Kick-off: spindle-mounted parallel gripper

Small machine shops want their 30-taper machining centres to load and unload their own parts overnight, without buying a robot. We will sell them a two-finger parallel gripper from our catalogue. It waits in the tool changer like any other tool. We expect to sell 300 a year. It should be a mid-priced accessory, so cost matters, but dependable holding matters more.

**Machine**
- Spindle BT30 to MAS 403, with a P30T-2 pull stud.
- Coolant through the spindle at 20 to 50 bar, filtered to 30 microns. The spindle vents when the pump stops.
- No cable or hose may hang from the tool. It works among chips and coolant spray.
- Fingertips no more than 250 mm below the gauge line. Nothing may swing outside a 100 mm circle, with the jaws open or closed.
- The lowest 90 mm must pass between clamps 35 mm apart, measured across the jaw travel.
- 2 kg at most, complete.

**Parts to be handled**
- Clips and small blocks 26 to 31 mm wide, held from outside. Rings and frames with openings of 41 to 46 mm, held from inside.
- 4 mm of travel at each jaw, opening or closing within half a second.
- From inside, with the machine's supply on: 0.7 kg and a summed grip of 140 N.
- From outside: 0.23 kg, still held after every supply has stopped.
- Count on oily contact, with friction of 0.1, and on twice the part's weight.
- A released clip tends to stick to the wet tool. The tool must press it down with at least 0.5 N over the first 5 mm of retreat. Whatever does the pressing must not be left bent by a 100 N knock from the side.

# The design

The two payloads set the grip. From inside, twice the weight of 0.7 kg is 13.7 N, so at a friction of 0.1 the fingers need 137 N between them, and the 140 N asked for covers it. From outside, twice 0.23 kg is 4.5 N. The device that presses clips down adds about 1.2 N, so I need 57 N with no supply at all.

**One fluid line, two grips**

The spindle offers rotation and coolant. A screw turned by the spindle would need something fixed to hold the body still. A battery motor would need charging, a radio link and sealing. Coolant is already there and the program can switch it, so a piston does the work.

With one line, a spring must provide the return. If pressure closed the jaws, a stopped pump would drop every clip. So the spring closes them and pressure opens them. The price is that a part held from inside is released when the pump stops. The brief asks for hold without supply only from outside, so I accept that. The manual allows this grip only behind the machine's locked door, so that no part drops on a hand.

**Piston and wedge**

Raw coolant would give anything from 20 to 50 bar, so I cut it to 7 or 8 bar in the tool. For the clamps I keep the body 30 mm wide, 30.4 over a raised band. An oval bore of 26 x 22 mm has 468 mm² and leaves 4 mm side walls. A round bore of that area would be 24.4 mm across and leave 2.8 mm. A 22 mm round one has only 380 mm², which comes to about 111 N of grip once spring and seals are paid for.

At 7 bar the oval piston gives 328 N. A wedge hook at 30 degrees to the tool axis turns 6.93 mm of piston into 4 mm at each jaw and keeps both jaws centred. Without friction the summed grip would be 1.73 times the piston force. With greased slides at 0.1 I count on 1.06, and on 0.8 if the grease washes out. Seals take an assumed 20 N.

Dry guides set the spring. To hold 57 N from outside it needs 57 / 0.8 + 20 = 91 N closed; one of 79 N would leave only 47 N. Mine gives 92 N closed and 141 N open, and with grease that makes:
- inside: (328 - 141 - 20) x 1.06 = 177 N
- outside: (92 - 20) x 1.06 = 76 N

A 40 degree wedge would shorten the piston's stroke to 4.8 mm, but its ratio falls to about 0.75. The outside grip would then need a 96 N spring, which reaches 130 N open, and the inside grip would be (328 - 130 - 20) x 0.75 = 133 N. That misses even with grease, so 30 degrees stays.

The spring is 1.9 mm stainless wire, 15.5 mm across, with 6.4 active coils. At 141 N its corrected shear stress is 8 x 141 x 13.6 / (π x 1.9³) x 1.21 = 860 MPa. That calls for a shot-peened and preset spring. To find 26.2 mm of length for it, the piston has a hollow dome that rises into the cylinder cover. A bronze bush in the cylinder floor guides the wedge's rod and centres the spring.

**Jaws that carry long fingers**

The fingers bear on the part about 43 mm below the jaw face. I design each for 160 N there, about what 9 bar gives in the narrowest opening, should one relief valve jam. From the wedge that is a lever of 55 mm, or 8.8 N·m. Each 29 mm jaw runs on three trapezoidal ribs a side. With the couple spread over 19.5 mm, the flanks see 6 to 7 MPa at their ends, light for hardened steel on hard-anodised aluminium.

The jaws and wedge are 16MnCr5, machined soft, case-hardened and ground where they slide. Reliefs at the rib roots let the grinding wheel run out and hold grease. A port in the front takes fresh grease.

The fingers are stainless 420 and bolt on with two M3 screws and two centring sleeves each, so a shop can cut its own. Closed, they stand 24.8 mm apart inside and 39.4 mm over their backs. Open, the figures are 32.8 and 47.4 mm. The right tip has a 2 mm vee across its end.

Between them a sprung pin hangs from a bridge under the housing. A clip seated on the finger ledges pushes the pin in by 6.7 mm against 1.2 N. When the fingers open, the pin holds the clip down, still with 0.6 N at full reach.

**Taming 20 to 50 bar**

A 1 mm restrictor at the top of the shank feeds the cylinder, and two equal sprung poppets spill the excess. Each 3.6 mm seat has 10.2 mm², and 6.8 N of spring lifts its poppet at 6.7 bar. With the full flow a poppet settles 1 to 2 bar above that, with half the flow 0.5 to 1 bar, so I expect the pair to hold 7.2 to 7.7 bar across the supply range. Small springs scatter too much to trust, so a shim under each valve screw is chosen on a flow bench; 0.1 mm less shim adds 0.17 bar.

With a single valve, a chip that jams the poppet shut would let the cylinder climb toward the supply pressure. With two, the other passes the restrictor's full 2.8 l/min at 50 bar by lifting about 0.2 mm of its 1.5 mm, and holds 6.7 + 2 = 8.7 bar. I design for 9 bar:
- housing: the 4 mm walls see 0.9 x 11 / 4 = 2.5 MPa of pull and less than 10 MPa of bending
- cover: the 1.6 mm roof, taken as a loose disc 22 mm across, sees 1.24 x 0.9 x 11² / 1.6² = 53 MPa, and about twice that at its hole, where 7075 yields at about 500
- fingers: 160 x 43 / 16.2 = 425 N on the inner end of the 5 mm toe gives 425 x 9.7 / 41.7 = 99 MPa, against a yield of 600

At 40 bar the restrictor passes about 2.5 l/min, and the cylinder's 3.2 ml fills in 0.08 s; at 20 bar it takes about 0.13 s. On the way back the spring drives the coolant out at a mean of 2.1 bar, which takes about 0.31 s. The room under the piston breathes through a sintered plug at the back, away from the spill.

**Holding it in the spindle**

A gripper with its own ground BT30 taper would be stiffer, but 300 a year doesn't justify grinding tapers. I buy a BT30-ER32 chuck, a sealed 20 mm collet, its nut and a bored pull stud, together 1,085 g. The adapter is one turned piece with a 20 mm shank, and its disc holds both relief valves.

Housing and adapter are aluminium 7075, about 0.3 kg together. In steel they would add some 0.5 kg and break the 2 kg limit. At this volume everything I make is cut from bar, plate or sheet, apart from the coiled springs. Casting tools would not pay, and the bores and guides would need machining anyway.

**Putting it together**

The bush is pressed in first. The jaws slide in from the ends and wait 6 to 7 mm short of closed. The wedge comes up from the finger side: its rod finds the bush, then its slides enter funnels in the jaws' T-slots and draw them in. Spring, piston and cover follow from above.

Four long M3 screws, driven from the finger side, join housing and adapter, so the gripper comes off for service with its cylinder shut. A thin cover shields the wedge above the pin's bridge. Each finger's arm hides its inner screw, which needs a ball-end key. Last, the jaws are lined up with the chuck's drive slots and the nut is tightened.

**Check against the brief**

- Spindle and pull stud: met by the bought chuck and stud.
- No cable or hose: met, the spindle's coolant is the only supply.
- Supply of 20 to 50 bar: to be tested, valve by valve, on the flow bench.
- Length: met, 223 mm from gauge line to fingertips, of 250 mm allowed.
- Swing: met, 82 mm closed and 90 mm open, over the finger feet, in a 100 mm circle.
- Clamp gap: met, 30.4 mm wide up to 98.8 mm above the tips, for 35 mm over the lowest 90 mm.
- Mass: met, about 1.6 kg by estimate, against 2 kg.
- Travel and part widths: met for straight-sided parts, with at least 0.8 mm a side to approach. A round 41 mm ring leaves under 0.2 mm at the fingers' corners, so picking it up is to be tested, and those corners bevelled if it catches. Clips under 28 mm pass between the open ledges, so the machine must stop at the right height.
- Inside grip: met while greased, 177 N at 7 bar against 140 N. Dry guides would leave 134 N at 7 bar, so the valves are shimmed to hold at least 7.2 bar, for (337 - 141 - 20) x 0.8 = 141 N dry, to be checked on the flow bench. On assumed friction that doesn't show the dry grip, which has to be measured. If it falls short, the shims must be thinner and the 9 bar sums redone.
- Outside grip: met while greased, 76 N against the 57 N, but not shown with dry guides, at (92 - 20) x 0.8 = 58 N. That leaves under 1 N to spare, so greasing is a maintenance duty. The 20 N assumed for the seals has to be measured, as it decides this, and the rings' squeeze cut if they take more. The spring's life at 141 N open has to be tested.
- Half a second: 0.13 s and 0.31 s calculated, to be tested on a real spindle's venting.
- Pressing down: met for a clip seated on the ledges, 0.6 N or more over 6.7 mm, where 0.5 N over 5 mm is asked.
- Side knock: met by calculation. The pin's 2.45 mm plunger sees 100 x 10.5 / 1.44 = 727 MPa. At a yield of 600 it could take a slight bend, so the plunger is hardened and tempered to a yield above 1,000 MPa, which 420 steel reaches. It is also a cheap part to change.
- Chips and spray: to be tested. The jaw guide is open from below, and needs wipers or a cover if chips jam it.
- Cost: not costed. Pieces and assembly have to be priced before release.

The weak spot I watch most is the pair of relief valves. There is no strainer. If chips jam both poppets shut, the cylinder can still climb toward the supply pressure, and a chip that holds one open weakens the grip from inside. At 50 bar each finger would carry (2,341 - 102 - 20) x 1.06 / 2 = 1,176 N, and its toe 99 x 1,176 / 160 = 728 MPa, past its yield. So this stays open: the adapter needs a strainer above the restrictor and a burst disc below it, neither of them in the model yet. While the pump runs with the jaws open, both outlets must spill. The manual has this looked at through the closed door at every greasing, so that one jammed valve is found before the other fails.

The gripper is released once every test named above has been passed, those of the seals' friction and the spring's life among them, the strainer and burst disc are in, the cost is known, and the door rule stands in the manual.

design.py (build123d, millimetres) builds the pieces and their assembly, and ends with product, the parts list, where each made piece names the folder of its shop programs. Its other words: bodies: what moves as one, the first standing still; joins: how the copies of a body hold; joints: a tree, each at 0 in the pose drawn; stops: copies that meet at the end of a range; loops: pins that close a linkage; springs: their two ends; order: each copy with the way it comes from, and how far; show: about six seconds of the product at work; stands: false if it is held, hung or bolted down; mounted: what a wall, door or bench holds; part_of: the larger machine; yearly: how many are made in a year; spec: the ratings, loads, sizes and flows of such a product; aside: pushed off its place meanwhile; drives: what moves each axis; tools: tool points with their payload. Part 1 of 2:

FILE: design.py
"""Coolant-driven two-finger parallel gripper for a BT30 machining spindle.

A spring closes the jaws. Coolant from the spindle, cut to about 7 bar in the adapter,
pushes an oval piston down, and the wedge hook on the piston opens them.
"""
from math import cos, pi, radians, sin, tan

from build123d import *


PITCH = {2.5: 0.45, 3: 0.5, 4: 0.7, 5: 0.8, 6: 1, 12: 1.75}  # ISO metric coarse
M3_CLEAR, M3_HEAD_BORE = 3.4, 6
EDGE = 0.4  # broken outside edges
LEAD = 0.3  # lead-in of bores and spigots
RING_LEAD_L, RING_LEAD_ANGLE = 1.5, 20  # lead-in for O-rings, as in ISO 3601-2
RING_LEAD = RING_LEAD_L * tan(radians(RING_LEAD_ANGLE))
REAM_STOCK, CHIP_ROOM = 0.2, 1
QUENCH_R = 0.5  # inside corners of hardened pieces

# Housing; its heights count from its underside, and the depths of its side holes from the band
BAR_L, BAR_H, BAR_CORNER, BAR_EDGE = 65, 17, 1.5, 0.9
BODY_L, BODY_W, BODY_H, ROOT_R = 42, 30, 47, 1
BAND_Z, BAND_TOP, BAND_PROUD = 12, 19.3, 0.2  # raised seat round the cross holes, for mounting by the side
BAND_W = BODY_W + 2 * BAND_PROUD
NOTCH_W, NOTCH_DEPTH = 28, 4.5
NOTCH_Z = BODY_H - NOTCH_DEPTH
CROSS_Z, CROSS_D, CROSS_SEAT_DEPTH = 15.5, 3.3, 2.5
PORT_X, PORT_Z, PORT_M, PORT_THREAD, PORT_DEPTH = 12, 20.3, 5, 6.9, 8.1  # M5 side ports
PORT_SPOT_D, PORT_SPOT_DEPTH, PORT_PLUG_L, PLUG_SUNK = 7, 0.4, 5, 0.7
PURGE_M, PURGE_THREAD, PURGE_PLUG_L = 3, 4.7, 3  # M3 port for grease or purge air, plugged
END_HOLE_D, END_HOLE_Y, END_HOLE_Z, END_HOLE_DEPTH, END_HOLE_MOUTH = 1.6, 7.6, 12.8, 3, 2.2
MOUNT_X, MOUNT_Y, MOUNT_SEAT_Z, MOUNT_BORE, MOUNT_SCREW_L = 17.5, 11, 19, 5.8, 35  # 35 x 22 mounting face
MOUNT_SLEEVE_D, MOUNT_SLEEVE_DEPTH = 6, 2
FLUSH_X, FLUSH_D = 11.2, 2  # drillings from the side ports into the spring room
VENT_M, VENT_THREAD, VENT_DEPTH, BREATHER_L, BREATHER_BORE = 5, 5.6, 6.9, 4, 2

# Multi-tooth guide
GUIDE_H, JAW_W, RIB_SPAN = 12, 10, 14.6
RIBS, RIB_Z, RIB_PITCH, RIB_TIP, FLANK = 3, 3.1, 3.6, 1.2, 15
FLANK_PLAY, SIDE_GAP = 0.05, 0.15  # the anodising takes 0.01 of each
RIB_LEVELS = [RIB_Z + k * RIB_PITCH for k in range(RIBS)]
ROOT_RELIEF_W = 1.5  # run-out for the grinding wheel at the roots of the jaws' ribs, and a way for grease
ROOT_RELIEF_LEVELS = [RIB_Z + (k - 0.5) * RIB_PITCH for k in range(RIBS + 1)]
PURGE_Z = RIB_LEVELS[1]

# Base jaws, closed; x counts from the tool axis
# Case-hardened, and ground on the ribs' flanks and in the T-slot
JAW_STROKE = 4
JAW_IN, JAW_OUT, JAW_TOP, JAW_PROUD = 0.3, 29.5, 11.8, 1.3
JAW_STEP_X, JAW_STEP_Z = 9.5, 1.2  # the inner end runs over the wedge cover
FINGER_HOLES, FINGER_SCREW_L, JAW_THREAD = (14, 26), 10, 6
FINGER_SLEEVE_D, FINGER_SLEEVE_DEPTH = 5, 1.6
MOUTH_X, MOUTH_SIZE, MOUTH_R, MOUTH_DEPTH = 3.2, (4.6, 8.8), 1.25, 1.2  # funnel into the T-slot
SLEEVE_PLAY, SLEEVE_END_GAP = 0.03, 0.3

# Wedge hook
# Greased, with friction of 0.1, the two fingertips together give 1.06 times the piston's net force; washed dry, 0.8 times
WEDGE_ANGLE, WEDGE_Z, WEDGE_H, WEDGE_W = 30, 8.2, 4.8, 7.7
WEDGE_FOOT, WEDGE_REACH = 8.5, 10.8
SLIDE_T, HOOK_GROOVE, WEB_W = 2.7, 3.2, 3.2
SLOT_W, NECK_W, LIP_T, SLIDE_PLAY = 8, 4.6, 2.8, 0.03
WEDGE_ROOM, WEDGE_ROOM_R, WEDGE_ROOM_Z = (25, 8.6), 2.2, 13.3  # pocket in the guide's roof
SLIDE_FACE = WEDGE_FOOT * cos(radians(WEDGE_ANGLE)) - WEDGE_Z * sin(radians(WEDGE_ANGLE))
PISTON_STROKE = JAW_STROKE / tan(radians(WEDGE_ANGLE))
ROD_BORE, ROD_PLAY, ROD_LEAD_L, ROD_THREAD, PISTON_SCREW_L = 6, 0.04, 1.1, 6.5, 8

# Cylinder cover; its spigot carries an O-ring, and it fits either way round
COVER_W, COVER_T, COVER_CORNER = 27.8, 4.4, 0.5
COVER_SCREW_X, COVER_SCREW_Y, COVER_M, COVER_SCREW_L = 6.7, 12.6, 2.5, 6
COVER_POCKET_W, COVER_POCKET_DEPTH = 7, 2.7
COVER_CLEAR, COVER_THREAD = 2.7, 5.5
SPIGOT_H, SPIGOT_PLAY, COVER_RECESS, COVER_ROOF_T, FEED_D = 4.4, 0.1, (22.1, 18.1), 1.6, 4
RING_CORD, RING_GROOVE_W, COVER_GLAND = 1.5, 2, 1.15  # 23% of squeeze

# Cylinder and piston, whose dome takes the spring's upper end into the cover
BORE, SPRING_ROOM, FLOOR_Z = (26, 22), (24, 18), 16.8
PISTON_T, PISTON_PLAY, PISTON_CORD, PISTON_GLAND, PISTON_GROOVE_W = 7, 0.1, 2, 1.65, 2.65
PISTON_H, DOME_D, CROWN_T, SKIRT_EDGE = 13.9, 17.8, 1.2, 0.6
PISTON_POCKET_D, PISTON_HUB_D, PISTON_HUB_Z = 16.2, 9.6, 5.4
ROD_SEAT_DEPTH, PISTON_HEAD_BORE, PISTON_HEAD_DEPTH = 2.5, 7.6, 4.2
SCREW_SEAL_BORE, SCREW_SEAL_D, SCREW_SEAL_T = 3.6, 7.5, 1  # bonded seal for M3
PISTON_AREA = pi * BORE[1] ** 2 / 4 + (BORE[0] - BORE[1]) * BORE[1]
PISTON_Z = NOTCH_Z - SPIGOT_H - PISTON_T
PISTON_POCKET_DEPTH = PISTON_H - CROWN_T
SCREW_SEAL_Z = PISTON_Z + PISTON_H - PISTON_HEAD_DEPTH
STOP_Z = PISTON_Z - PISTON_STROKE
ROD_TOP = PISTON_Z + PISTON_HUB_Z + ROD_SEAT_DEPTH

# Spring seat, a bronze bush that guides the rod over two diameters; its heights count from the cylinder's floor
SEAT_D, SEAT_T, SEAT_BOSS_D, SEAT_H = 16.4, 0.8, 11, 12
SEAT_FIT_D, SEAT_PRESS, SEAT_SPIGOT_H = 8, 0.02, 3.4
ROD_GLAND_D, ROD_GLAND_Z = 8.4, 10

# Springs are (wire, outer diameter, active coils, free length)
CLOSING_SPRING = (1.9, 15.5, 6.4, 39.2)  # 92 N closed, 141 N open at 860 MPa, 47% of the wire's strength; shot-peened, preset, ends ground
CLOSING_SPRING_Z = FLOOR_Z + SEAT_T
CLOSING_SPRING_L = PISTON_Z + PISTON_POCKET_DEPTH - CLOSING_SPRING_Z

# Adapter; its heights count from its underside
DISC_D, DISC_H, COLLAR_D, COLLAR_H, ADAPTER_EDGE = 52, 18, 42, 6, 0.6
SHANK_D, ADAPTER_H, SHANK_LEAD = 20, 66, 1  # straight shank 20 h6
ADAPTER_THREAD, PORT_RING_BORE, PORT_GLAND_D, PORT_GLAND_DEPTH = 8.5, 5, 8.2, 1.05
INLET_DEPTH, JET_SEAT_D, JET_SEAT_DEPTH = 42, 9, 4

# Pressure distributor; places along the valve count from the tool axis
VALVE_ANGLES, OUTLET_ANGLES, VALVE_Z = (-57, 170), (-77, 190), 7.7  # two equal relief valves; either can take the full flow
VALVE_SPOT_D, VALVE_SPOT_R, OUTLET_MOUTH_D, OUTLET_MOUTH_R = 12.5, 25.2, 5, 22
VALVE_HEAD_D, VALVE_HEAD_H, VALVE_RIM_H, VALVE_CROWN_D, VALVE_KEY = 8, 1.6, 0.5, 4, 2.5
PLUG_M, PLUG_L, PLUG_THREAD, RELIEF_D, RELIEF_W = 6, 8, 9.8, 4.6, 1.5  # valve screw and restrictor
SOCKET_DEPTH, ORIFICE_D = 2.5, 1
JET_HEAD_D, JET_HEAD_H, JET_KEY = 8, 3.5, 3
VALVE_SEAT_D, VALVE_SEAT_R, OUTLET_D, OUTLET_END_R, DRILL_POINT = 3.6, 3.5, 3, 6.5, 118
POPPET_D, POPPET_TIP_D, POPPET_NOSE_D, POPPET_NOSE_L, POPPET_L = 4.8, 1.6, 4.1, 4.5, 7.5
POPPET_TAIL_D, POPPET_LIFT = 3, 1.5
VALVE_SPRING = (0.5, 4.5, 5, 10.2)  # 6.8 N on the seat: each poppet lifts at 6.7 bar, and the pair spills at 7.2 to 7.7
SHIM_T, SHIM_SEAT_D = 1, 8.4  # shim ring under the valve screw's head
SHIM_SEAT_R = VALVE_SPOT_R - SHIM_T
WORKING_BAR = 7
VALVE_SPRING_L = VALVE_SPOT_R - PLUG_L - VALVE_SEAT_R - POPPET_L

# Fingers, closed; x counts from the tool axis, depths from the top face
FINGER_T, FINGER_L, FINGER_R = 10, 50.5, 1.5
FOOT_IN, FOOT_OUT, FOOT_T, TOE_T = 9.8, 40.7, 8, 5
ARM_OUT, ARM_IN, ELBOW_DEPTH, KNEE_DEPTH = 32, 19.5, 15, 31.5
LEDGE_X, LEDGE_TOP, LEDGE_DEPTH = 10, 33, 35.5
TIP_IN, TIP_OUT, TIP_BEVEL_L, TIP_BEVEL_W = 12.4, 19.7, 3.5, 2.2
BACK_RELIEF, BACK_RELIEF_DEPTH, BACK_BEVEL = 1, 19.5, 1
VEE_DEPTH, VEE_ANGLE, VEE_RELIEF = 2, 120, 0.1

# Heights of the stack, with the fingertips at z = 0
FINGER_Z = FINGER_L
HOUSING_Z = FINGER_Z + JAW_PROUD
ADAPTER_Z = HOUSING_Z + BODY_H

# Bridge and sprung pin; depths count from the housing's underside
BRIDGE_L, BRIDGE_W, BRIDGE_H, BRIDGE_CORNER = 17, 28, 8.5, 1.5
BRIDGE_HOLE_X, BRIDGE_HOLE_Y, BRIDGE_HEAD_DEPTH, BRIDGE_SCREW_L, BRIDGE_THREAD = 4.5, 10, 4, 10, 6.5
DOWEL_D, DOWEL_L, DOWEL_PROUD, DOWEL_FIT, DOWEL_HOLE_DEPTH = 3, 10, 4.5, 0.02, 5.5
LID_L, LID_W, LID_T, LID_R, LID_GAP = 17, 26, 1, 2, 0.2  # wedge cover
PIN_D, PIN_L, PLUNGER_BORE, PLUNGER_OUT = 5.5, 33, 2.5, 10.5
PIN_SEAT_D, PIN_PRESS, PIN_FLANGE_D, PIN_FLANGE_T, PIN_RECESS_D = 6, 0.03, 7.5, 1.5, 8
PIN_M, PIN_THREAD, PIN_ROOM_DEPTH, RETAINER_L = 4, 5.5, 27, 4
PLUNGER_PLAY, PLUNGER_COLLAR_D, PLUNGER_COLLAR_L, PLUNGER_TAIL_D, PLUNGER_STROKE = 0.05, 3.1, 7.5, 2.1, 8
PLUNGER_SEATED = PIN_L + PLUNGER_OUT - JAW_PROUD - LEDGE_DEPTH  # its travel when the part lies on the fingers' ledges
PIN_SPRING = (0.25, 3, 18, 22)  # 0.6 N out, 1.2 N with the part seated, a sixth of what the spring grip holds
PIN_SPRING_L = PIN_ROOM_DEPTH - PLUNGER_COLLAR_L - RETAINER_L

# Collet chuck MAS 403 BT30-ER32-100; its heights count from the nut's face
NUT_GAP = 0.2
CHUCK_Z = ADAPTER_Z + DISC_H + COLLAR_H + NUT_GAP
CHUCK_D, CHUCK_PITCH, CHUCK_NOSE_Z, CHUCK_THREAD_Z, THREAD_DEPTH = 40, 1.5, 9.5, 29, 0.8
CHUCK_STEP_Z, CHUCK_STEP_L, CHUCK_BODY_D = 36, 1, 39.2
NUT_D, NUT_H, NUT_FACE_D, NUT_CONE_H, NUT_EDGE = 50, 22.5, 41, 3.3, 1.5
NUT_SLOT_ANGLE, NUT_SLOT_LENGTHS, NUT_SLOT_FLOOR, NUT_SLOT_DEPTH = -207, (18.5, 18.5, 15, 15, 15, 15), 4, 2.4
GAUGE_Z, GAUGE_D, TAPER_L, TAPER = 100, 31.75, 48.4, 7 / 24
FLANGE_D, FLANGE_T, FLANGE_GAP, VEE_AT, VEE_D, VEE_W, VEE_ROOT = 46, 20, 2, 13.6, 38, 8, 3.4
DRIVE_SLOT_W, DRIVE_SLOT_R, DRIVE_SLOT_L = 16.1, 16.3, 17
CHUCK_BORE, CHUCK_BORE_Z, STUD_M, STUD_THREAD = 22, 55, 12, 24
STUD_L, STUD_PILOT, STUD_COLLAR, STUD_FLATS, STUD_BORE = 20, (12.5, 4), (16.5, 5), 13, 2.5  # P30T-2
STUD_NECK, STUD_HEAD = (7, 18), (11, 23)
COLLET_D, COLLET_L, COLLET_FACE_D, COLLET_HEAD_H, COLLET_NOSE = 33, 40, 26, 4.6, 30  # ISO 15488 ER32
COLLET_GROOVE_D, COLLET_GAUGE_D, COLLET_GAUGE_Z, COLLET_TAPER = 29.2, 32, 8.1, 8
COLLET_SLITS, SLIT_W, FRONT_SLIT_L, REAR_SLIT_L = 8, 0.5, 24, 11
NUT_LIP_D, NUT_LIP_Z, NUT_LIP_T, NUT_THREAD_Z = 32.2, 5, 2.5, 8

STANDING = (Align.CENTER, Align.CENTER, Align.MIN)
HANGING = (Align.CENTER, Align.CENTER, Align.MAX)
UNDERSIDE = Plane(origin=(0, 0, 0), x_dir=(1, 0, 0), z_dir=(0, 0, -1))
FRONT = Plane.XZ.offset(BAND_W / 2)
BACK = Plane(origin=(0, BAND_W / 2, 0), x_dir=(-1, 0, 0), z_dir=(0, 1, 0))
ENDS = [Plane(origin=(s * BAR_L / 2, 0, 0), x_dir=(0, s, 0), z_dir=(s, 0, 0)) for s in (-1, 1)]


def corners(x, y):
    return [(x, y), (-x, -y), (-x, y), (x, -y)]


MOUNT_HOLES = corners(MOUNT_X, MOUNT_Y)
MOUNT_SLEEVES = MOUNT_HOLES[:2]
COVER_HOLES = corners(COVER_SCREW_X, COVER_SCREW_Y)
DOWEL_HOLES, BRIDGE_HOLES = corners(BRIDGE_HOLE_X, BRIDGE_HOLE_Y)[:2], corners(BRIDGE_HOLE_X, BRIDGE_HOLE_Y)[2:]


def core(m):
    """Tap drill of a metric thread."""
    return round(m - PITCH[m], 2)


def drilled_depth(m, thread):
    return thread + 3 * PITCH[m]


def sink(d, depth):
    """A hole down from each current location."""
    Cylinder(d / 2, depth, align=HANGING, mode=Mode.SUBTRACT)


def lead_in(d, size=LEAD):
    """The chamfer at a hole's mouth."""
    Cone(d / 2, d / 2 + size, size, align=HANGING, mode=Mode.SUBTRACT)


def tapped(m, thread):
    sink(m, thread)
    sink(core(m), drilled_depth(m, thread))


def outline(points, plane=Plane.XZ):
    with BuildSketch(plane) as sketch:
        Polygon(*points, align=None)
    return sketch.sketch


def vertices_at(sketch, points):
    return [v for v in sketch.vertices() if any((Vector(v) - Vector(p)).length < 0.01 for p in points)]


def turned(profile):
    """The half section of a round piece from (diameter, z) pairs."""
    return outline([(d / 2, z) for d, z in profile])


def oval(size, z, shrink=0):
    with BuildSketch(Plane.XY.offset(z)) as sketch:
        SlotOverall(size[0] - shrink, size[1] - shrink)
    return sketch.sketch


def clipped(length, width, corner):
    """A rectangle with chamfered corners."""
    with BuildSketch() as sketch:
        Rectangle(length, width)
        chamfer(sketch.vertices(), corner)
    return sketch.sketch


def hexagon(flats, z):
    with BuildSketch(Plane.XY.offset(z)) as sketch:
        RegularPolygon(flats / 2, 6, major_radius=False)
    return sketch.sketch


def under(points):
    return [Location(UNDERSIDE.shift_origin((x, y, 0))) for x, y in points]


def radial(angle, z, r=0):
    """A plane whose z points away from the tool axis."""
    way = Vector(cos(radians(angle)), sin(radians(angle)), 0)
    return Plane(origin=way * r + Vector(0, 0, z), x_dir=(0, 0, 1), z_dir=way)


def rib_half(y, play=0):
    """Half the thickness of a guide rib at y from the middle."""
    return RIB_TIP / 2 + (RIB_SPAN / 2 - y) * tan(radians(FLANK)) + play / cos(radians(FLANK))


def guide_section(bottom, top, gap=0, play=0):
    """(y, z) round a jaw's section, or with gap and play round its guide."""
    root, tip = JAW_W / 2 + gap, RIB_SPAN / 2 + gap
    side = [(root, bottom)]
    for z in RIB_LEVELS:
        side += [(root, z - rib_half(root, play)), (tip, z - rib_half(tip, play)),
                 (tip, z + rib_half(tip, play)), (root, z + rib_half(root, play))]
    side.append((root, top))
    return side + [(-y, z) for y, z in reversed(side)]


def slope_plane(inward, side=1):
    """The plane that lies so far inside a slide's outer face; x runs up the slope, z toward the wedge's core."""
    a = radians(WEDGE_ANGLE)
    normal = Vector(-side * cos(a), 0, sin(a))
    return Plane(origin=normal * (inward - SLIDE_FACE), x_dir=(side * sin(a), 0, cos(a)), z_dir=normal)


def collet_cone(z):
    return COLLET_GAUGE_D - 2 * (z - COLLET_GAUGE_Z) * tan(radians(COLLET_TAPER))


def housing_front():
    with BuildSketch(Plane.XZ) as front:
        Rectangle(BAR_L, BAR_H, align=(Align.CENTER, Align.MIN))
        Rectangle(BODY_L, BODY_H, align=(Align.CENTER, Align.MIN))
        fillet(vertices_at(front, [(-BODY_L / 2, BAR_H), (BODY_L / 2, BAR_H)]), ROOT_R)
        with Locations((0, NOTCH_Z)):
            Rectangle(NOTCH_W, NOTCH_DEPTH, align=(Align.CENTER, Align.MIN), mode=Mode.SUBTRACT)
    return front.sketch


def housing_plan():
    return clipped(BAR_L, BAND_W, BAR_CORNER + BAND_PROUD)


def wedge_room():
    with BuildSketch() as room:
        RectangleRounded(*WEDGE_ROOM, WEDGE_ROOM_R)
    return room.sketch


def make_housing():
    with BuildPart() as housing:
        extrude(housing_front(), BAND_W / 2, both=True)
        chamfer([e for f in housing.faces().filter_by(Axis.Y) for e in f.edges()], EDGE + BAND_PROUD)
        extrude(housing_plan(), BODY_H, mode=Mode.INTERSECT)
        # Front and back are eased above and below the band, and bevelled along the underside
        face, band = BODY_W / 2, BAND_W / 2
        side = [(face - BAR_EDGE, 0), (face, BAR_EDGE), (face, BAND_Z), (band, BAND_Z), (band, BAND_TOP), (face, BAND_TOP), (face, BODY_H)]
        extrude(outline(side + [(-y, z) for y, z in reversed(side)], Plane.YZ), BAR_L / 2, both=True, mode=Mode.INTERSECT)
        # Jaw guide
        extrude(outline(guide_section(0, GUIDE_H, SIDE_GAP, FLANK_PLAY), Plane.YZ), BAR_L / 2, both=True, mode=Mode.SUBTRACT)
        # Wedge pocket, oval cylinder with its lead-in, spring room and the bore of the spring seat
        extrude(wedge_room(), WEDGE_ROOM_Z, mode=Mode.SUBTRACT)
        extrude(oval(BORE, STOP_Z), NOTCH_Z - STOP_Z, mode=Mode.SUBTRACT)
        loft([oval(BORE, NOTCH_Z - RING_LEAD_L), oval(BORE, NOTCH_Z, -2 * RING_LEAD)], mode=Mode.SUBTRACT)
        extrude(oval(SPRING_ROOM, FLOOR_Z), STOP_Z - FLOOR_Z, mode=Mode.SUBTRACT)
        with Locations((0, 0, FLOOR_Z)):
            sink(SEAT_FIT_D, FLOOR_Z - GUIDE_H)
            lead_in(SEAT_FIT_D)
        with Locations(*[(x, y, NOTCH_Z) for x, y in COVER_HOLES]):
            tapped(COVER_M, COVER_THREAD)
        # Mounting holes, with the screw heads on the finger side
        with Locations(*under(MOUNT_HOLES)):
            sink(MOUNT_BORE, MOUNT_SEAT_Z)
            sink(M3_CLEAR, BODY_H)
        with Locations(*[(x, y, BODY_H) for x, y in MOUNT_SLEEVES]):
            sink(MOUNT_SLEEVE_D, MOUNT_SLEEVE_DEPTH)
        with Locations(FRONT, BACK), Locations((-MOUNT_X, CROSS_Z), (MOUNT_X, CROSS_Z)):
            sink(MOUNT_SLEEVE_D, CROSS_SEAT_DEPTH)
            lead_in(MOUNT_SLEEVE_D)
            sink(CROSS_D, BAND_W / 2)
        # Side ports, both plugged; the spring room is flushed through them
        with Locations(FRONT):
            with Locations((-PORT_X, PORT_Z), (PORT_X, PORT_Z)):
                sink(PORT_SPOT_D, PORT_SPOT_DEPTH)
                sink(PORT_M, PORT_THREAD)
                sink(core(PORT_M), PORT_DEPTH)
                with Locations((0, 0, -PORT_SPOT_DEPTH)):
                    lead_in(PORT_M)
            with Locations((-FLUSH_X, PORT_Z), (FLUSH_X, PORT_Z)):
                sink(FLUSH_D, BAND_W / 2)
            with Locations((0, PURGE_Z, -BAND_PROUD)):
                sink(PURGE_M, PURGE_THREAD - BAND_PROUD)
                lead_in(PURGE_M)
                sink(core(PURGE_M), BODY_W / 2)
        # The spring room breathes and drains at its floor, on the side away from the spill
        with Locations(BACK), Locations((0, FLOOR_Z)):
            sink(VENT_M, VENT_THREAD)
            lead_in(VENT_M)
            sink(core(VENT_M), VENT_DEPTH)
        with Locations(*ENDS), Locations((-END_HOLE_Y, END_HOLE_Z), (END_HOLE_Y, END_HOLE_Z)):
            sink(END_HOLE_D, END_HOLE_DEPTH)
            lead_in(END_HOLE_D, (END_HOLE_MOUTH - END_HOLE_D) / 2)
        # Recess for the wedge cover, with the bridge's screws and dowels
        with BuildSketch():
            RectangleRounded(LID_L + 2 * LID_GAP, LID_W + 2 * LID_GAP, LID_R + LID_GAP)
        extrude(amount=LID_T, mode=Mode.SUBTRACT)
        with Locations(*under(BRIDGE_HOLES)):
            tapped(3, BRIDGE_THREAD)
        with Locations(*under(DOWEL_HOLES)):
            sink(DOWEL_D + DOWEL_FIT, DOWEL_HOLE_DEPTH)
            sink(DOWEL_D - REAM_STOCK, DOWEL_HOLE_DEPTH + CHIP_ROOM)
            with Locations((0, 0, -LID_T)):
                lead_in(DOWEL_D + DOWEL_FIT)
    return housing.part


def make_base_jaw():
    with BuildPart() as jaw:
        extrude(outline(guide_section(-JAW_PROUD, JAW_TOP), Plane.YZ.offset(JAW_IN)), JAW_OUT - JAW_IN, dir=(1, 0, 0))
        with Locations((0, 0, JAW_STEP_Z)):
            Box(2 * JAW_STEP_X, RIB_SPAN, JAW_STEP_Z + JAW_PROUD, align=HANGING, mode=Mode.SUBTRACT)
        # Lead-ins: on the ribs' inner ends for the guide, and at the T-slot's mouth for the wedge
        chamfer(jaw.faces().sort_by(Axis.X)[0].edges(), LEAD)
        with BuildSketch(Plane.XY.offset(JAW_STEP_Z)), Locations((MOUTH_X, 0)):
            RectangleRounded(*MOUTH_SIZE, MOUTH_R)
        extrude(amount=MOUTH_DEPTH, taper=45, mode=Mode.SUBTRACT)
        with Locations(*[(0, side * (JAW_W + RIB_SPAN) / 2, z) for side in (-1, 1) for z in ROOT_RELIEF_LEVELS]):
            Box(BAR_L, RIB_SPAN, ROOT_RELIEF_W, mode=Mode.SUBTRACT)
        # Slanted T-slot, its neck, and the room for the wedge's core
        with Locations(slope_plane(-SLIDE_PLAY)):
            Box(BAR_L, SLOT_W, SLIDE_T + 2 * SLIDE_PLAY, align=STANDING, mode=Mode.SUBTRACT)
            Box(BAR_L, NECK_W, JAW_TOP, align=STANDING, mode=Mode.SUBTRACT)
        with Locations(slope_plane(SLIDE_T + SLIDE_PLAY + LIP_T)):
            Box(BAR_L, SLOT_W, JAW_TOP, align=STANDING, mode=Mode.SUBTRACT)
        # Finger face: two M3 threads 12 apart, with seats for 5 mm sleeves
        with Locations((0, 0, -JAW_PROUD)), Locations(*under([(x, 0) for x in FINGER_HOLES])):
            sink(FINGER_SLEEVE_D, FINGER_SLEEVE_DEPTH)
            lead_in(FINGER_SLEEVE_D)
            tapped(3, JAW_THREAD)
    return jaw.part


def make_wedge_hook():
    """Two T-slides on a rod; heights count from the housing's underside, with the piston up."""
    slope = tan(radians(WEDGE_ANGLE))
    top, rod = WEDGE_Z + WEDGE_H, ROD_BORE - ROD_PLAY
    side = [(WEDGE_FOOT, WEDGE_Z), (WEDGE_REACH, WEDGE_Z + (WEDGE_REACH - WEDGE_FOOT) / slope), (WEDGE_REACH, top)]
    with BuildPart() as wedge:
        extrude(outline(side + [(-x, z) for x, z in reversed(side)]), WEDGE_W / 2, both=True)
        # Grooves that take the jaws' lips
        for way in (-1, 1):
            middle = slope_plane(SLIDE_T + HOOK_GROOVE / 2, way)
            with BuildSketch(Plane(origin=middle.origin, x_dir=middle.z_dir, z_dir=middle.x_dir)):
                with GridLocations(0, WEB_W + WEDGE_W, 1, 2):
                    RectangleRounded(HOOK_GROOVE, WEDGE_W, QUENCH_R)
            extrude(amount=2 * WEDGE_REACH, mode=Mode.SUBTRACT)
        revolve(turned([(0, top), (rod, top), (rod, ROD_TOP - ROD_LEAD_L), (rod - 2 * EDGE, ROD_TOP), (0, ROD_TOP)]))
        fillet(wedge.edges().filter_by(GeomType.CIRCLE).filter_by_position(Axis.Z, top - 0.01, top + 0.01), QUENCH_R)
        with Locations((0, 0, ROD_TOP)):
            tapped(3, ROD_THREAD)
    return wedge.part


def make_piston():
    groove_z = (PISTON_T - PISTON_GROOVE_W) / 2
    with BuildPart() as piston:
        extrude(oval(BORE, 0, PISTON_PLAY), PISTON_T)
        chamfer(piston.edges().group_by(Axis.Z)[0], LEAD)
        chamfer(piston.edges().group_by(Axis.Z)[-1], SKIRT_EDGE)
        extrude(oval(BORE, groove_z), PISTON_GROOVE_W, mode=Mode.SUBTRACT)
        extrude(oval(BORE, groove_z, 2 * PISTON_GLAND), PISTON_GROOVE_W)
        Cylinder(DOME_D / 2, PISTON_H, align=STANDING)
        chamfer(piston.edges().group_by(Axis.Z)[-1], LEAD)
        # Spring pocket, and the hub that hangs in it
        with Locations(UNDERSIDE):
            sink(PISTON_POCKET_D, PISTON_POCKET_DEPTH)
        with Locations((0, 0, PISTON_HUB_Z)):
            Cylinder(PISTON_HUB_D / 2, PISTON_H - PISTON_HUB_Z, align=STANDING)
        with Locations(UNDERSIDE.offset(-PISTON_HUB_Z)):
            sink(ROD_BORE, ROD_SEAT_DEPTH)
            lead_in(ROD_BORE)
            sink(M3_CLEAR, PISTON_H)
        with Locations((0, 0, PISTON_H)):
            sink(PISTON_HEAD_BORE, PISTON_HEAD_DEPTH)
    return piston.part


def make_screw_seal():
    """Shuts the piston screw's hole; the head clamps its steel ring."""
    with BuildPart() as seal:
        Cylinder(SCREW_SEAL_D / 2, SCREW_SEAL_T, align=STANDING)
        Hole(SCREW_SEAL_BORE / 2)
    return seal.part


def oval_ring(cord, gland):
    # An O-ring in an oval groove, drawn round though its gland squeezes it
    with BuildPart() as ring:
        with BuildLine() as path:
            add(oval(BORE, 0, gland).edges())
        with BuildSketch(Plane(origin=path.wire() @ 0, z_dir=path.wire() % 0)):
            Circle(cord / 2)
        sweep(path=path.wire())
    return ring.part


def make_piston_ring():
    return oval_ring(PISTON_CORD, PISTON_GLAND)


def make_cover_gasket():
    return oval_ring(RING_CORD, COVER_GLAND)


def spring_seat_profile():
    spigot = SEAT_FIT_D + SEAT_PRESS
    return [(spigot - LEAD, -SEAT_SPIGOT_H), (spigot, LEAD - SEAT_SPIGOT_H), (spigot, 0), (SEAT_D, 0), (SEAT_D, SEAT_T),
            (SEAT_BOSS_D, SEAT_T), (SEAT_BOSS_D, SEAT_H - EDGE), (SEAT_BOSS_D - 2 * EDGE, SEAT_H)]


def make_spring_seat():
    """Centres the closing spring, guides the rod, and carries the ring that keeps the guide's dirt out of the cylinder."""
    with BuildPart() as seat:
        revolve(solid_of(spring_seat_profile()))
        with Locations(UNDERSIDE.offset(SEAT_SPIGOT_H)):
            sink(ROD_BORE, SEAT_SPIGOT_H + SEAT_H)
            lead_in(ROD_BORE)
        with Locations((0, 0, ROD_GLAND_Z)):
            Cylinder(ROD_GLAND_D / 2, RING_GROOVE_W, mode=Mode.SUBTRACT)
    return seat.part


def cover_plan():
    return clipped(COVER_W, BODY_W, COVER_CORNER)


def make_cylinder_cover():
    with BuildPart() as cover:
        extrude(cover_plan(), COVER_T)
        # Spigot, with the ring's groove below the bore's lead-in, and the recess for the piston's dome
        extrude(oval(BORE, 0, SPIGOT_PLAY), -SPIGOT_H)
        chamfer(cover.edges().group_by(Axis.Z)[0], LEAD)
        extrude(oval(BORE, -RING_LEAD_L), -RING_GROOVE_W, mode=Mode.SUBTRACT)
        extrude(oval(BORE, -RING_LEAD_L, 2 * COVER_GLAND), -RING_GROOVE_W)
        extrude(oval(COVER_RECESS, -SPIGOT_H), SPIGOT_H + COVER_T - COVER_ROOF_T, mode=Mode.SUBTRACT)
        # Screw pockets, open to the sides
        with BuildSketch(Plane.XY.offset(COVER_T)):
            with Locations(*corners(COVER_SCREW_X, BODY_W / 2)):
                SlotCenterToCenter(BODY_W - 2 * COVER_SCREW_Y, COVER_POCKET_W, rotation=90)
        extrude(amount=-COVER_POCKET_DEPTH, mode=Mode.SUBTRACT)
        with Locations((0, 0, COVER_T)):
            sink(FEED_D, COVER_T)
            with Locations(*COVER_HOLES):
                sink(COVER_CLEAR, COVER_T)
    return cover.part


def make_breather():
    # The sintered filter in its bore is left undrawn
    with BuildPart() as plug:
        add(set_screw(VENT_M, BREATHER_L))
        sink(BREATHER_BORE, BREATHER_L)
    return plug.part


def make_wedge_cover():
    with BuildPart() as lid:
        with BuildSketch():
            RectangleRounded(LID_L, LID_W, LID_R)
            with Locations(*BRIDGE_HOLES, *DOWEL_HOLES):
                Circle(M3_CLEAR / 2, mode=Mode.SUBTRACT)
        extrude(amount=LID_T)
    return lid.part


def adapter_profile():
    e, collar_top = ADAPTER_EDGE, DISC_H + COLLAR_H
    return [(DISC_D - 2 * EDGE, 0), (DISC_D, EDGE), (DISC_D, DISC_H - e), (DISC_D - 2 * e, DISC_H),
            (COLLAR_D, DISC_H), (COLLAR_D, collar_top - e), (COLLAR_D - 2 * e, collar_top),
            (SHANK_D, collar_top), (SHANK_D, ADAPTER_H - SHANK_LEAD), (SHANK_D - 2 * SHANK_LEAD, ADAPTER_H)]


def chamber_end():
    """Where the valve chamber's full diameter ends and the seat's cone begins."""
    return VALVE_SEAT_R + (core(PLUG_M) - VALVE_SEAT_D) / 2 / tan(radians(DRILL_POINT / 2))


def make_adapter():
    with BuildPart() as adapter:
        revolve(turned([(0, 0), *adapter_profile(), (0, ADAPTER_H)]))
        # Feed bore, with the restrictor's seat at the top and the port ring's at the bottom
        with Locations((0, 0, ADAPTER_H)):
            sink(JET_SEAT_D, JET_SEAT_DEPTH)
            sink(PLUG_M, JET_SEAT_DEPTH + PLUG_THREAD)
            sink(core(PLUG_M), INLET_DEPTH)
        with Locations(UNDERSIDE):
            sink(PORT_GLAND_D, PORT_GLAND_DEPTH)
            sink(FEED_D, ADAPTER_H)
        # Gripper face: M3 on 35 x 22, two of them with 6 mm sleeves
        with Locations(*under(MOUNT_HOLES)):
            tapped(3, ADAPTER_THREAD)
        with Locations(*under(MOUNT_SLEEVES)):
            sink(MOUNT_SLEEVE_D, MOUNT_SLEEVE_DEPTH)
            lead_in(MOUNT_SLEEVE_D)
        # Relief valves
        for valve_angle, outlet_angle in zip(VALVE_ANGLES, OUTLET_ANGLES):
            with Locations(radial(valve_angle, VALVE_Z, VALVE_SPOT_R)):
                Cylinder(VALVE_SPOT_D / 2, DISC_D / 2, align=STANDING, mode=Mode.SUBTRACT)
                sink(SHIM_SEAT_D, SHIM_T)
                sink(PLUG_M, PLUG_THREAD)
                sink(core(PLUG_M), VALVE_SPOT_R - chamber_end())
                sink(VALVE_SEAT_D, VALVE_SPOT_R)
            with Locations(radial(valve_angle, VALVE_Z, VALVE_SEAT_R)):
                Cone(VALVE_SEAT_D / 2, core(PLUG_M) / 2, chamber_end() - VALVE_SEAT_R, align=STANDING, mode=Mode.SUBTRACT)
            # Spill outlet, which meets the chamber behind the seat
            with Locations(radial(outlet_angle, VALVE_Z, DISC_D / 2)):
                sink(OUTLET_MOUTH_D, DISC_D / 2 - OUTLET_MOUTH_R)
                lead_in(OUTLET_MOUTH_D, EDGE)
                sink(OUTLET_D, DISC_D / 2 - OUTLET_END_R)
            with Locations(radial(outlet_angle, VALVE_Z, OUTLET_END_R)):
                Cone(0, OUTLET_D / 2, OUTLET_D / 2 / tan(radians(DRILL_POINT / 2)), align=HANGING, mode=Mode.SUBTRACT)
    return adapter.part


def plug_shank():
    """M6 shank with its relief, from the tip up to the head's bearing face."""
    return [(RELIEF_D, -PLUG_L), (PLUG_M, (PLUG_M - RELIEF_D) / 2 - PLUG_L), (PLUG_M, -RELIEF_W), (RELIEF_D, -RELIEF_W), (RELIEF_D, 0)]


def socket_pilot(key):
    return round(key + 0.1, 1)


def make_restrictor():
    """Its 1 mm orifice passes 2.5 l/min from 40 bar, and lets the cylinder empty in a third of a second."""
    with BuildPart() as jet:
        revolve(turned([(0, -PLUG_L), *plug_shank(), (JET_HEAD_D, 0), (JET_HEAD_D, JET_HEAD_H - EDGE),
                        (JET_HEAD_D - 2 * EDGE, JET_HEAD_H), (0, JET_HEAD_H)]))
        extrude(hexagon(JET_KEY, JET_HEAD_H), -SOCKET_DEPTH, mode=Mode.SUBTRACT)
        with Locations((0, 0, JET_HEAD_H)):
            sink(socket_pilot(JET_KEY), SOCKET_DEPTH + CHIP_ROOM)
            sink(ORIFICE_D, JET_HEAD_H + PLUG_L)
    return jet.part


def dome_radius():
    """The valve screw's head is a zone of a sphere between its rim and its crown."""
    rim, crown, rise = VALVE_HEAD_D / 2, VALVE_CROWN_D / 2, VALVE_HEAD_H - VALVE_RIM_H
    below = (rim ** 2 - crown ** 2 - rise ** 2) / (2 * rise)
    return (rim ** 2 + below ** 2) ** 0.5


def make_valve_screw():
    with BuildPart() as screw:
        with BuildSketch(Plane.XZ):
            with BuildLine():
                side = Polyline((VALVE_CROWN_D / 2, VALVE_HEAD_H), (0, VALVE_HEAD_H), (0, -PLUG_L),
                                *[(d / 2, z) for d, z in plug_shank()], (VALVE_HEAD_D / 2, 0), (VALVE_HEAD_D / 2, VALVE_RIM_H))
                RadiusArc(side @ 0, side @ 1, dome_radius())
            make_face()
        revolve()
        extrude(hexagon(VALVE_KEY, VALVE_HEAD_H), -SOCKET_DEPTH, mode=Mode.SUBTRACT)
        with Locations((0, 0, VALVE_HEAD_H)):
            sink(socket_pilot(VALVE_KEY), SOCKET_DEPTH + CHIP_ROOM)
            sink(ORIFICE_D, VALVE_HEAD_H + PLUG_L)  # drains the room behind the poppet
    return screw.part


def make_valve_shim():
    """Sets the relief valve: it is chosen on the flow bench, from 0.1 to 1.6 thick, and a thinner one raises the pressure."""
    with BuildPart() as shim:
        Cylinder(VALVE_HEAD_D / 2, SHIM_T, align=STANDING)
        Hole(PLUG_M / 2)
    return shim.part


def poppet_profile():
    """z = 0 is the line on which its 90 degree cone meets the seat."""
    end = POPPET_L + VALVE_SPRING_L - POPPET_LIFT
    return [(POPPET_TIP_D, (POPPET_TIP_D - VALVE_SEAT_D) / 2), (POPPET_NOSE_D, (POPPET_NOSE_D - VALVE_SEAT_D) / 2),
            (POPPET_NOSE_D, POPPET_NOSE_L - (POPPET_D - POPPET_NOSE_D) / 2), (POPPET_D, POPPET_NOSE_L), (POPPET_D, POPPET_L),
            (POPPET_TAIL_D, POPPET_L), (POPPET_TAIL_D, end - LEAD), (POPPET_TAIL_D - 2 * LEAD, end)]


def solid_of(profile):
    """A profile closed along the axis."""
    return turned([(0, profile[0][1]), *profile, (0, profile[-1][1])])


def make_poppet():
    with BuildPart() as poppet:
        revolve(solid_of(poppet_profile()))
    return poppet.part


def sleeve_sizes(seat, depth):
    return seat - SLEEVE_PLAY, 2 * depth - SLEEVE_END_GAP


def centring_sleeve(seat, depth):
    d, length = sleeve_sizes(seat, depth)
    with BuildPart() as sleeve:
        Cylinder(d / 2, length)
        chamfer(sleeve.edges().filter_by(GeomType.CIRCLE), LEAD)
        Hole(M3_CLEAR / 2)
    return sleeve.part


def make_mounting_sleeve():
    return centring_sleeve(MOUNT_SLEEVE_D, MOUNT_SLEEVE_DEPTH)


def make_finger_sleeve():
    return centring_sleeve(FINGER_SLEEVE_D, FINGER_SLEEVE_DEPTH)


def finger_plate():
    shoulder, knee, elbow, heel = (ARM_OUT, -FOOT_T), (TIP_OUT, -KNEE_DEPTH), (ARM_IN, -ELBOW_DEPTH), (ARM_IN, -TOE_T)
    with BuildSketch(Plane.XZ) as plate:
        Polygon((FOOT_IN, 0), (FOOT_OUT, 0), (FOOT_OUT, -FOOT_T), shoulder, knee, (TIP_OUT, -FINGER_L),
                (TIP_IN + TIP_BEVEL_W, -FINGER_L), (TIP_IN, TIP_BEVEL_L - FINGER_L), (TIP_IN, -LEDGE_DEPTH),
                (LEDGE_X, -LEDGE_DEPTH), (LEDGE_X, -LEDGE_TOP), elbow, heel, (FOOT_IN, -TOE_T), align=None)
        fillet(vertices_at(plate, [shoulder, knee, elbow, heel]), FINGER_R)
        fillet(vertices_at(plate, [(TIP_IN, -LEDGE_DEPTH)]), QUENCH_R)
    return plate.sketch


def finger(side):
    back = FINGER_T / 2 - BACK_RELIEF
    with BuildPart() as part:
        extrude(finger_plate(), FINGER_T / 2, both=True)
        # The back is eased and bevelled toward the tip
        eased = [(FINGER_T, -BACK_RELIEF_DEPTH), (back, -BACK_RELIEF_DEPTH), (back, TIP_BEVEL_L - FINGER_L),
                 (back - BACK_BEVEL, -FINGER_L), (FINGER_T, -FINGER_L)]
        extrude(outline(eased, Plane.YZ), FOOT_OUT, both=True, mode=Mode.SUBTRACT)
        with Locations(*[(x, 0) for x in FINGER_HOLES]):
            sink(FINGER_SLEEVE_D, FINGER_SLEEVE_DEPTH)
            lead_in(FINGER_SLEEVE_D)
            sink(M3_CLEAR, TOE_T)
        with Locations((FINGER_HOLES[1], 0, -TOE_T)):
            sink(M3_HEAD_BORE, FINGER_L)
        if side > 0:
            # A vee in the right fingertip centres the clip
            mid, half = -BACK_RELIEF, VEE_DEPTH * tan(radians(VEE_ANGLE / 2))
            vee = [(mid - half, -FINGER_L), (mid, VEE_DEPTH - FINGER_L), (mid + half, -FINGER_L)]
            extrude(outline(vee, Plane.YZ), FOOT_OUT, both=True, mode=Mode.SUBTRACT)
            with Locations((0, mid, VEE_DEPTH + VEE_RELIEF - QUENCH_R - FINGER_L)):
                Cylinder(QUENCH_R, 2 * FOOT_OUT, rotation=(0, 90, 0), mode=Mode.SUBTRACT)
        else:
            mirror(about=Plane.YZ, mode=Mode.REPLACE)
    return part.part


def make_left_finger():
    return finger(-1)


def make_right_finger():
    return finger(1)


def make_pin_bridge():
    with BuildPart() as bridge:
        extrude(clipped(BRIDGE_L, BRIDGE_W, BRIDGE_CORNER), -BRIDGE_H)
        sink(PIN_RECESS_D, PIN_FLANGE_T)
        sink(PIN_SEAT_D, BRIDGE_H)
        with Locations(*DOWEL_HOLES):
            sink(DOWEL_D - DOWEL_FIT, DOWEL_L - DOWEL_PROUD)
            sink(DOWEL_D - REAM_STOCK, DOWEL_L - DOWEL_PROUD + CHIP_ROOM)
            lead_in(DOWEL_D - DOWEL_FIT)
        with Locations((0, 0, -BRIDGE_H)), Locations(*under(BRIDGE_HOLES)):
            sink(M3_HEAD_BORE, BRIDGE_HEAD_DEPTH)
            sink(M3_CLEAR, BRIDGE_H)
    return bridge.part


def pin_sleeve_profile():
    seat = PIN_SEAT_D + PIN_PRESS
    return [(PIN_D - 2 * LEAD, -PIN_L), (PIN_D, LEAD - PIN_L), (PIN_D, -BRIDGE_H), (seat, 1 - BRIDGE_H),
            (seat, -PIN_FLANGE_T), (PIN_FLANGE_D, -PIN_FLANGE_T), (PIN_FLANGE_D, 0)]


def make_pin_sleeve():
    with BuildPart() as sleeve:
        revolve(solid_of(pin_sleeve_profile()))
        sink(PIN_M, PIN_THREAD)
        sink(core(PIN_M), PIN_ROOM_DEPTH)
        sink(PLUNGER_BORE, PIN_L)
    return sleeve.part


def plunger_profile():
    """z = 0 is the collar's lower face."""
    d, tip = PLUNGER_BORE - PLUNGER_PLAY, PIN_ROOM_DEPTH - PIN_L - PLUNGER_OUT
    end = PLUNGER_COLLAR_L + PIN_SPRING_L - PLUNGER_STROKE
    return [(d - 2 * LEAD, tip), (d, tip + LEAD), (d, 0), (PLUNGER_COLLAR_D, 0), (PLUNGER_COLLAR_D, PLUNGER_COLLAR_L),
            (PLUNGER_TAIL_D, PLUNGER_COLLAR_L), (PLUNGER_TAIL_D, end - LEAD), (PLUNGER_TAIL_D - 2 * LEAD, end)]


def make_plunger():
    with BuildPart() as plunger:
        revolve(solid_of(plunger_profile()))
    return plunger.part


def coil(spring, length):
    # A coil spring, drawn as the tube that it fills when fitted
    wire, outer = spring[:2]
    with BuildPart() as tube:
        Cylinder(outer / 2, length, align=STANDING)
        Hole(outer / 2 - wire)
    return tube.part


def make_closing_spring():
    return coil(CLOSING_SPRING, CLOSING_SPRING_L)


def make_valve_spring():
    return coil(VALVE_SPRING, VALVE_SPRING_L)


def make_pin_spring():
    return coil(PIN_SPRING, PIN_SPRING_L)


def make_collet_chuck():
    top, flange, vee = GAUGE_Z + TAPER_L, GAUGE_Z - FLANGE_GAP, GAUGE_Z - VEE_AT
    seat_end = COLLET_L + 1
    outside = [(CHUCK_D - 2, CHUCK_NOSE_Z), (CHUCK_D, CHUCK_NOSE_Z + 1), (CHUCK_D, CHUCK_STEP_Z), (CHUCK_BODY_D, CHUCK_STEP_Z + CHUCK_STEP_L),
               (CHUCK_BODY_D, flange - FLANGE_T), (FLANGE_D - 2, flange - FLANGE_T),
               (FLANGE_D, flange - FLANGE_T + 1), (FLANGE_D, vee - VEE_W / 2), (VEE_D, vee - VEE_ROOT / 2), (VEE_D, vee + VEE_ROOT / 2),
               (FLANGE_D, vee + VEE_W / 2), (FLANGE_D, flange), (GAUGE_D, flange), (GAUGE_D, GAUGE_Z), (GAUGE_D - TAPER * TAPER_L, top)]
    inside = [(core(STUD_M), top), (core(STUD_M), CHUCK_BORE_Z), (CHUCK_BORE, CHUCK_BORE_Z), (CHUCK_BORE, seat_end),
              (collet_cone(seat_end), seat_end), (collet_cone(CHUCK_NOSE_Z), CHUCK_NOSE_Z)]
    with BuildPart() as chuck:
        revolve(turned(outside + inside))
        with Locations((0, 0, top)):
            sink(STUD_PILOT[0], STUD_PILOT[1] + 2)
            sink(STUD_M, STUD_THREAD)
        # Drive slots, in line with the jaws
        with BuildSketch(radial(0, flange, DRIVE_SLOT_R), radial(180, flange, DRIVE_SLOT_R)):
            SlotOverall(2 * DRIVE_SLOT_L, DRIVE_SLOT_W)
        extrude(amount=FLANGE_D / 2, mode=Mode.SUBTRACT)
        # The turns of M40 x 1.5 that stand clear of the nut, as rings
        flank = THREAD_DEPTH * tan(radians(30)) + CHUCK_PITCH / 16
        for turn in range(4):
            z = CHUCK_THREAD_Z - (turn + 0.5) * CHUCK_PITCH
            revolve(turned([(CHUCK_D, z - flank), (CHUCK_D, z + flank), (CHUCK_D - 2 * THREAD_DEPTH, z)]), mode=Mode.SUBTRACT)
    return chuck.part


def make_pull_stud():
    (pilot, pilot_l), (collar, collar_h), (neck, neck_h), (head, head_h) = STUD_PILOT, STUD_COLLAR, STUD_NECK, STUD_HEAD
    with BuildPart() as stud:
        revolve(turned([(STUD_BORE, -STUD_L), (STUD_M - 2, -STUD_L), (STUD_M, 1 - STUD_L), (STUD_M, -pilot_l), (pilot, -pilot_l), (pilot, 0),
                        (collar, 0), (collar, collar_h), (neck, collar_h), (neck, neck_h - (head - neck) / 2 * tan(radians(30))),
                        (head, neck_h), (head, head_h - 2), (head - 2, head_h), (STUD_BORE, head_h)]))
        with GridLocations(0, STUD_FLATS + collar, 1, 2):
            Box(collar, collar, collar_h, align=STANDING, mode=Mode.SUBTRACT)
    return stud.part


def collet_nose(d):
    return (d - COLLET_FACE_D) / 2 * tan(radians(COLLET_NOSE))


def make_collet():
    with BuildPart() as collet:
        revolve(turned([(SHANK_D, 0), (COLLET_FACE_D, 0), (COLLET_D, collet_nose(COLLET_D)), (COLLET_D, COLLET_HEAD_H),
                        (COLLET_GROOVE_D, COLLET_HEAD_H), (COLLET_GROOVE_D, COLLET_GAUGE_Z), (COLLET_GAUGE_D, COLLET_GAUGE_Z),
                        (collet_cone(COLLET_L), COLLET_L), (SHANK_D, COLLET_L)]))
        # The slits overlap and are sealed; here they stop short of each other
        with PolarLocations(COLLET_D / 2, COLLET_SLITS):
            Box(COLLET_D / 2, SLIT_W, FRONT_SLIT_L, align=STANDING, mode=Mode.SUBTRACT)
        with Locations((0, 0, COLLET_L)), PolarLocations(COLLET_D / 2, COLLET_SLITS, start_angle=180 / COLLET_SLITS):
            Box(COLLET_D / 2, SLIT_W, REAR_SLIT_L, align=HANGING, mode=Mode.SUBTRACT)
    return collet.part


def make_collet_nut():
    mouth, room = COLLET_FACE_D + 1, COLLET_D + 1
    with BuildPart() as nut:
        revolve(turned([(mouth, 0), (NUT_FACE_D, 0), (NUT_D, NUT_CONE_H), (NUT_D, NUT_H - NUT_EDGE), (NUT_D - 3 * NUT_EDGE, NUT_H),
                        (CHUCK_D, NUT_H), (CHUCK_D, NUT_THREAD_Z), (room, NUT_THREAD_Z), (NUT_LIP_D, NUT_LIP_Z + NUT_LIP_T / 2),
                        (NUT_LIP_D, NUT_LIP_Z), (room, NUT_LIP_Z), (room, collet_nose(room)), (mouth, collet_nose(mouth))]))
        # Six spanner slots, two of them longer
        for k, length in enumerate(NUT_SLOT_LENGTHS):
            with BuildSketch(radial(NUT_SLOT_ANGLE + k * 360 / len(NUT_SLOT_LENGTHS), 0, NUT_D / 2 - NUT_SLOT_DEPTH)):
                SlotOverall(2 * length - NUT_SLOT_DEPTH, NUT_SLOT_FLOOR)
            extrude(amount=NUT_SLOT_DEPTH + 1, taper=-30, mode=Mode.SUBTRACT)
    return nut.part

def cap_screw(m, length):
    """ISO 4762"""
    head, key = {2.5: (4.5, 2), 3: (5.5, 2.5)}[m]
    with BuildPart() as screw:
        revolve(solid_of([(0.76 * m, -length), (m, 0.12 * m - length), (m, 0), (head, 0), (head, 0.9 * m), (head - 0.17 * m, m)]))
        extrude(hexagon(key, m), -0.55 * m, mode=Mode.SUBTRACT)
    return screw.part


def set_screw(m, length):
    """ISO 4026"""
    with BuildPart() as screw:
        revolve(solid_of([(0.76 * m, -length), (m, 0.12 * m - length), (m, 0)]))
        extrude(hexagon(m / 2, 0), -0.39 * length, mode=Mode.SUBTRACT)
    return screw.part


def o_ring(bore):
    # Drawn round, though its gland squeezes it by a fifth
    with BuildPart() as ring:
        Torus((bore + RING_CORD) / 2, RING_CORD / 2)
    return ring.part


def make_dowel():
    with BuildPart() as dowel:
        Cylinder(DOWEL_D / 2, DOWEL_L, align=STANDING)
        chamfer(dowel.edges().filter_by(GeomType.CIRCLE), LEAD)
    return dowel.part


def in_housing(x, y, z, turn=(0, 0, 0)):
    return Location((x, y, HOUSING_Z + z), turn)


def in_valve(r, angle):
    return Location(radial(angle, ADAPTER_Z + VALVE_Z, r))


UPWARD, FROM_FRONT, FROM_BACK = (180, 0, 0), (90, 0, 0), (-90, 0, 0)
FINGER_SCREWS = [side * x for side in (-1, 1) for x in FINGER_HOLES]

if __name__ == "__main__":
    jaw, dowel = make_base_jaw(), make_dowel()
    mounting_sleeve, finger_sleeve = make_mounting_sleeve(), make_finger_sleeve()
    cover_screw, mounting_screw = cap_screw(COVER_M, COVER_SCREW_L), cap_screw(3, MOUNT_SCREW_L)
    finger_screw, bridge_screw = cap_screw(3, FINGER_SCREW_L), cap_screw(3, BRIDGE_SCREW_L)
    port_plug = set_screw(PORT_M, PORT_PLUG_L)
    poppet, valve_spring = make_poppet(), make_valve_spring()
    valve_shim, valve_screw = make_valve_shim(), make_valve_screw()
    plug_y = PLUG_SUNK - BAND_W / 2
    assembly = Compound(children=[
        in_housing(0, 0, 0) * make_housing(),  # Housing-1
        in_housing(0, 0, 0, (0, 0, 180)) * jaw,  # Base jaw-1
        in_housing(0, 0, 0) * jaw,  # Base jaw-2
        in_housing(0, 0, 0) * make_wedge_hook(),  # Wedge hook-1
        in_housing(0, 0, FLOOR_Z + ROD_GLAND_Z) * o_ring(ROD_BORE),  # Rod ring-1
        in_housing(0, 0, FLOOR_Z) * make_spring_seat(),  # Spring seat-1
        in_housing(0, 0, CLOSING_SPRING_Z) * make_closing_spring(),  # Closing spring-1
        in_housing(0, 0, PISTON_Z) * make_piston(),  # Piston-1
        in_housing(0, 0, PISTON_Z + PISTON_T / 2) * make_piston_ring(),  # Piston ring-1
        in_housing(0, 0, SCREW_SEAL_Z) * make_screw_seal(),  # Screw seal-1
        in_housing(0, 0, SCREW_SEAL_Z + SCREW_SEAL_T) * cap_screw(3, PISTON_SCREW_L),  # Piston screw-1
        in_housing(0, 0, NOTCH_Z - RING_LEAD_L - RING_GROOVE_W / 2) * make_cover_gasket(),  # Cover gasket-1
        in_housing(0, 0, NOTCH_Z) * make_cylinder_cover(),  # Cylinder cover-1
        *[in_housing(x, y, NOTCH_Z + COVER_T - COVER_POCKET_DEPTH) * cover_screw for x, y in COVER_HOLES],  # Cover screw
        *[in_housing(x, plug_y, PORT_Z, FROM_FRONT) * port_plug for x in (-PORT_X, PORT_X)],  # Port plug
        in_housing(0, plug_y, PURGE_Z, FROM_FRONT) * set_screw(PURGE_M, PURGE_PLUG_L),  # Purge plug-1
        in_housing(0, BAND_W / 2 - LEAD, FLOOR_Z, FROM_BACK) * make_breather(),  # Breather-1
        *[in_housing(x, y, BODY_H - SLEEVE_END_GAP / 2) * mounting_sleeve for x, y in MOUNT_SLEEVES],  # Mounting sleeve
        *[in_housing(x, y, MOUNT_SEAT_Z, UPWARD) * mounting_screw for x, y in MOUNT_HOLES],  # Mounting screw
        Location((0, 0, ADAPTER_Z)) * make_adapter(),  # Adapter-1
        in_housing(0, 0, (NOTCH_Z + COVER_T + BODY_H + PORT_GLAND_DEPTH) / 2) * o_ring(PORT_RING_BORE),  # Port ring-1
        Location((0, 0, ADAPTER_Z + ADAPTER_H - JET_SEAT_DEPTH)) * make_restrictor(),  # Restrictor-1
        *[in_valve(VALVE_SEAT_R, a) * poppet for a in VALVE_ANGLES],  # Poppet
        *[in_valve(VALVE_SEAT_R + POPPET_L, a) * valve_spring for a in VALVE_ANGLES],  # Valve spring
        *[in_valve(SHIM_SEAT_R, a) * valve_shim for a in VALVE_ANGLES],  # Valve shim
        *[in_valve(VALVE_SPOT_R, a) * valve_screw for a in VALVE_ANGLES],  # Valve screw
        Location((0, 0, FINGER_Z)) * make_left_finger(),  # Left finger-1
        Location((0, 0, FINGER_Z)) * make_right_finger(),  # Right finger-1
        *[Location((x, 0, FINGER_Z - SLEEVE_END_GAP / 2)) * finger_sleeve for x in FINGER_SCREWS],  # Finger sleeve
        *[Location((x, 0, FINGER_Z - TOE_T), UPWARD) * finger_screw for x in FINGER_SCREWS],  # Finger screw
        in_housing(0, 0, 0) * make_wedge_cover(),  # Wedge cover-1
        in_housing(0, 0, 0) * make_pin_bridge(),  # Pin bridge-1
        *[in_housing(x, y, DOWEL_PROUD - DOWEL_L) * dowel for x, y in DOWEL_HOLES],  # Dowel
        *[in_housing(x, y, BRIDGE_HEAD_DEPTH - BRIDGE_H, UPWARD) * bridge_screw for x, y in BRIDGE_HOLES],  # Bridge screw
        in_housing(0, 0, 0) * make_pin_sleeve(),  # Pin sleeve-1
        in_housing(0, 0, -PIN_ROOM_DEPTH) * make_plunger(),  # Plunger-1
        in_housing(0, 0, PLUNGER_COLLAR_L - PIN_ROOM_DEPTH) * make_pin_spring(),  # Pin spring-1
        in_housing(0, 0, 0) * set_screw(PIN_M, RETAINER_L),  # Pin retainer-1
        Location((0, 0, CHUCK_Z)) * make_collet_chuck(),  # Collet chuck-1
        Location((0, 0, CHUCK_Z)) * make_collet(),  # Collet-1
        Location((0, 0, CHUCK_Z)) * make_collet_nut(),  # Collet nut-1
        Location((0, 0, CHUCK_Z + GAUGE_Z + TAPER_L)) * make_pull_stud(),  # Pull stud-1
    ])


def copies(name, *numbers):
    return [f"{name}-{n}" for n in numbers]


def thread(male, d, start, end, pitch=None):
    return {"male": male, "d": d, "pitch": pitch or PITCH[d], "from": list(start), "to": list(end)}


def valve_point(r, z=ADAPTER_Z, angle=VALVE_ANGLES[0]):
    return list(radial(angle, z + VALVE_Z, r).origin)
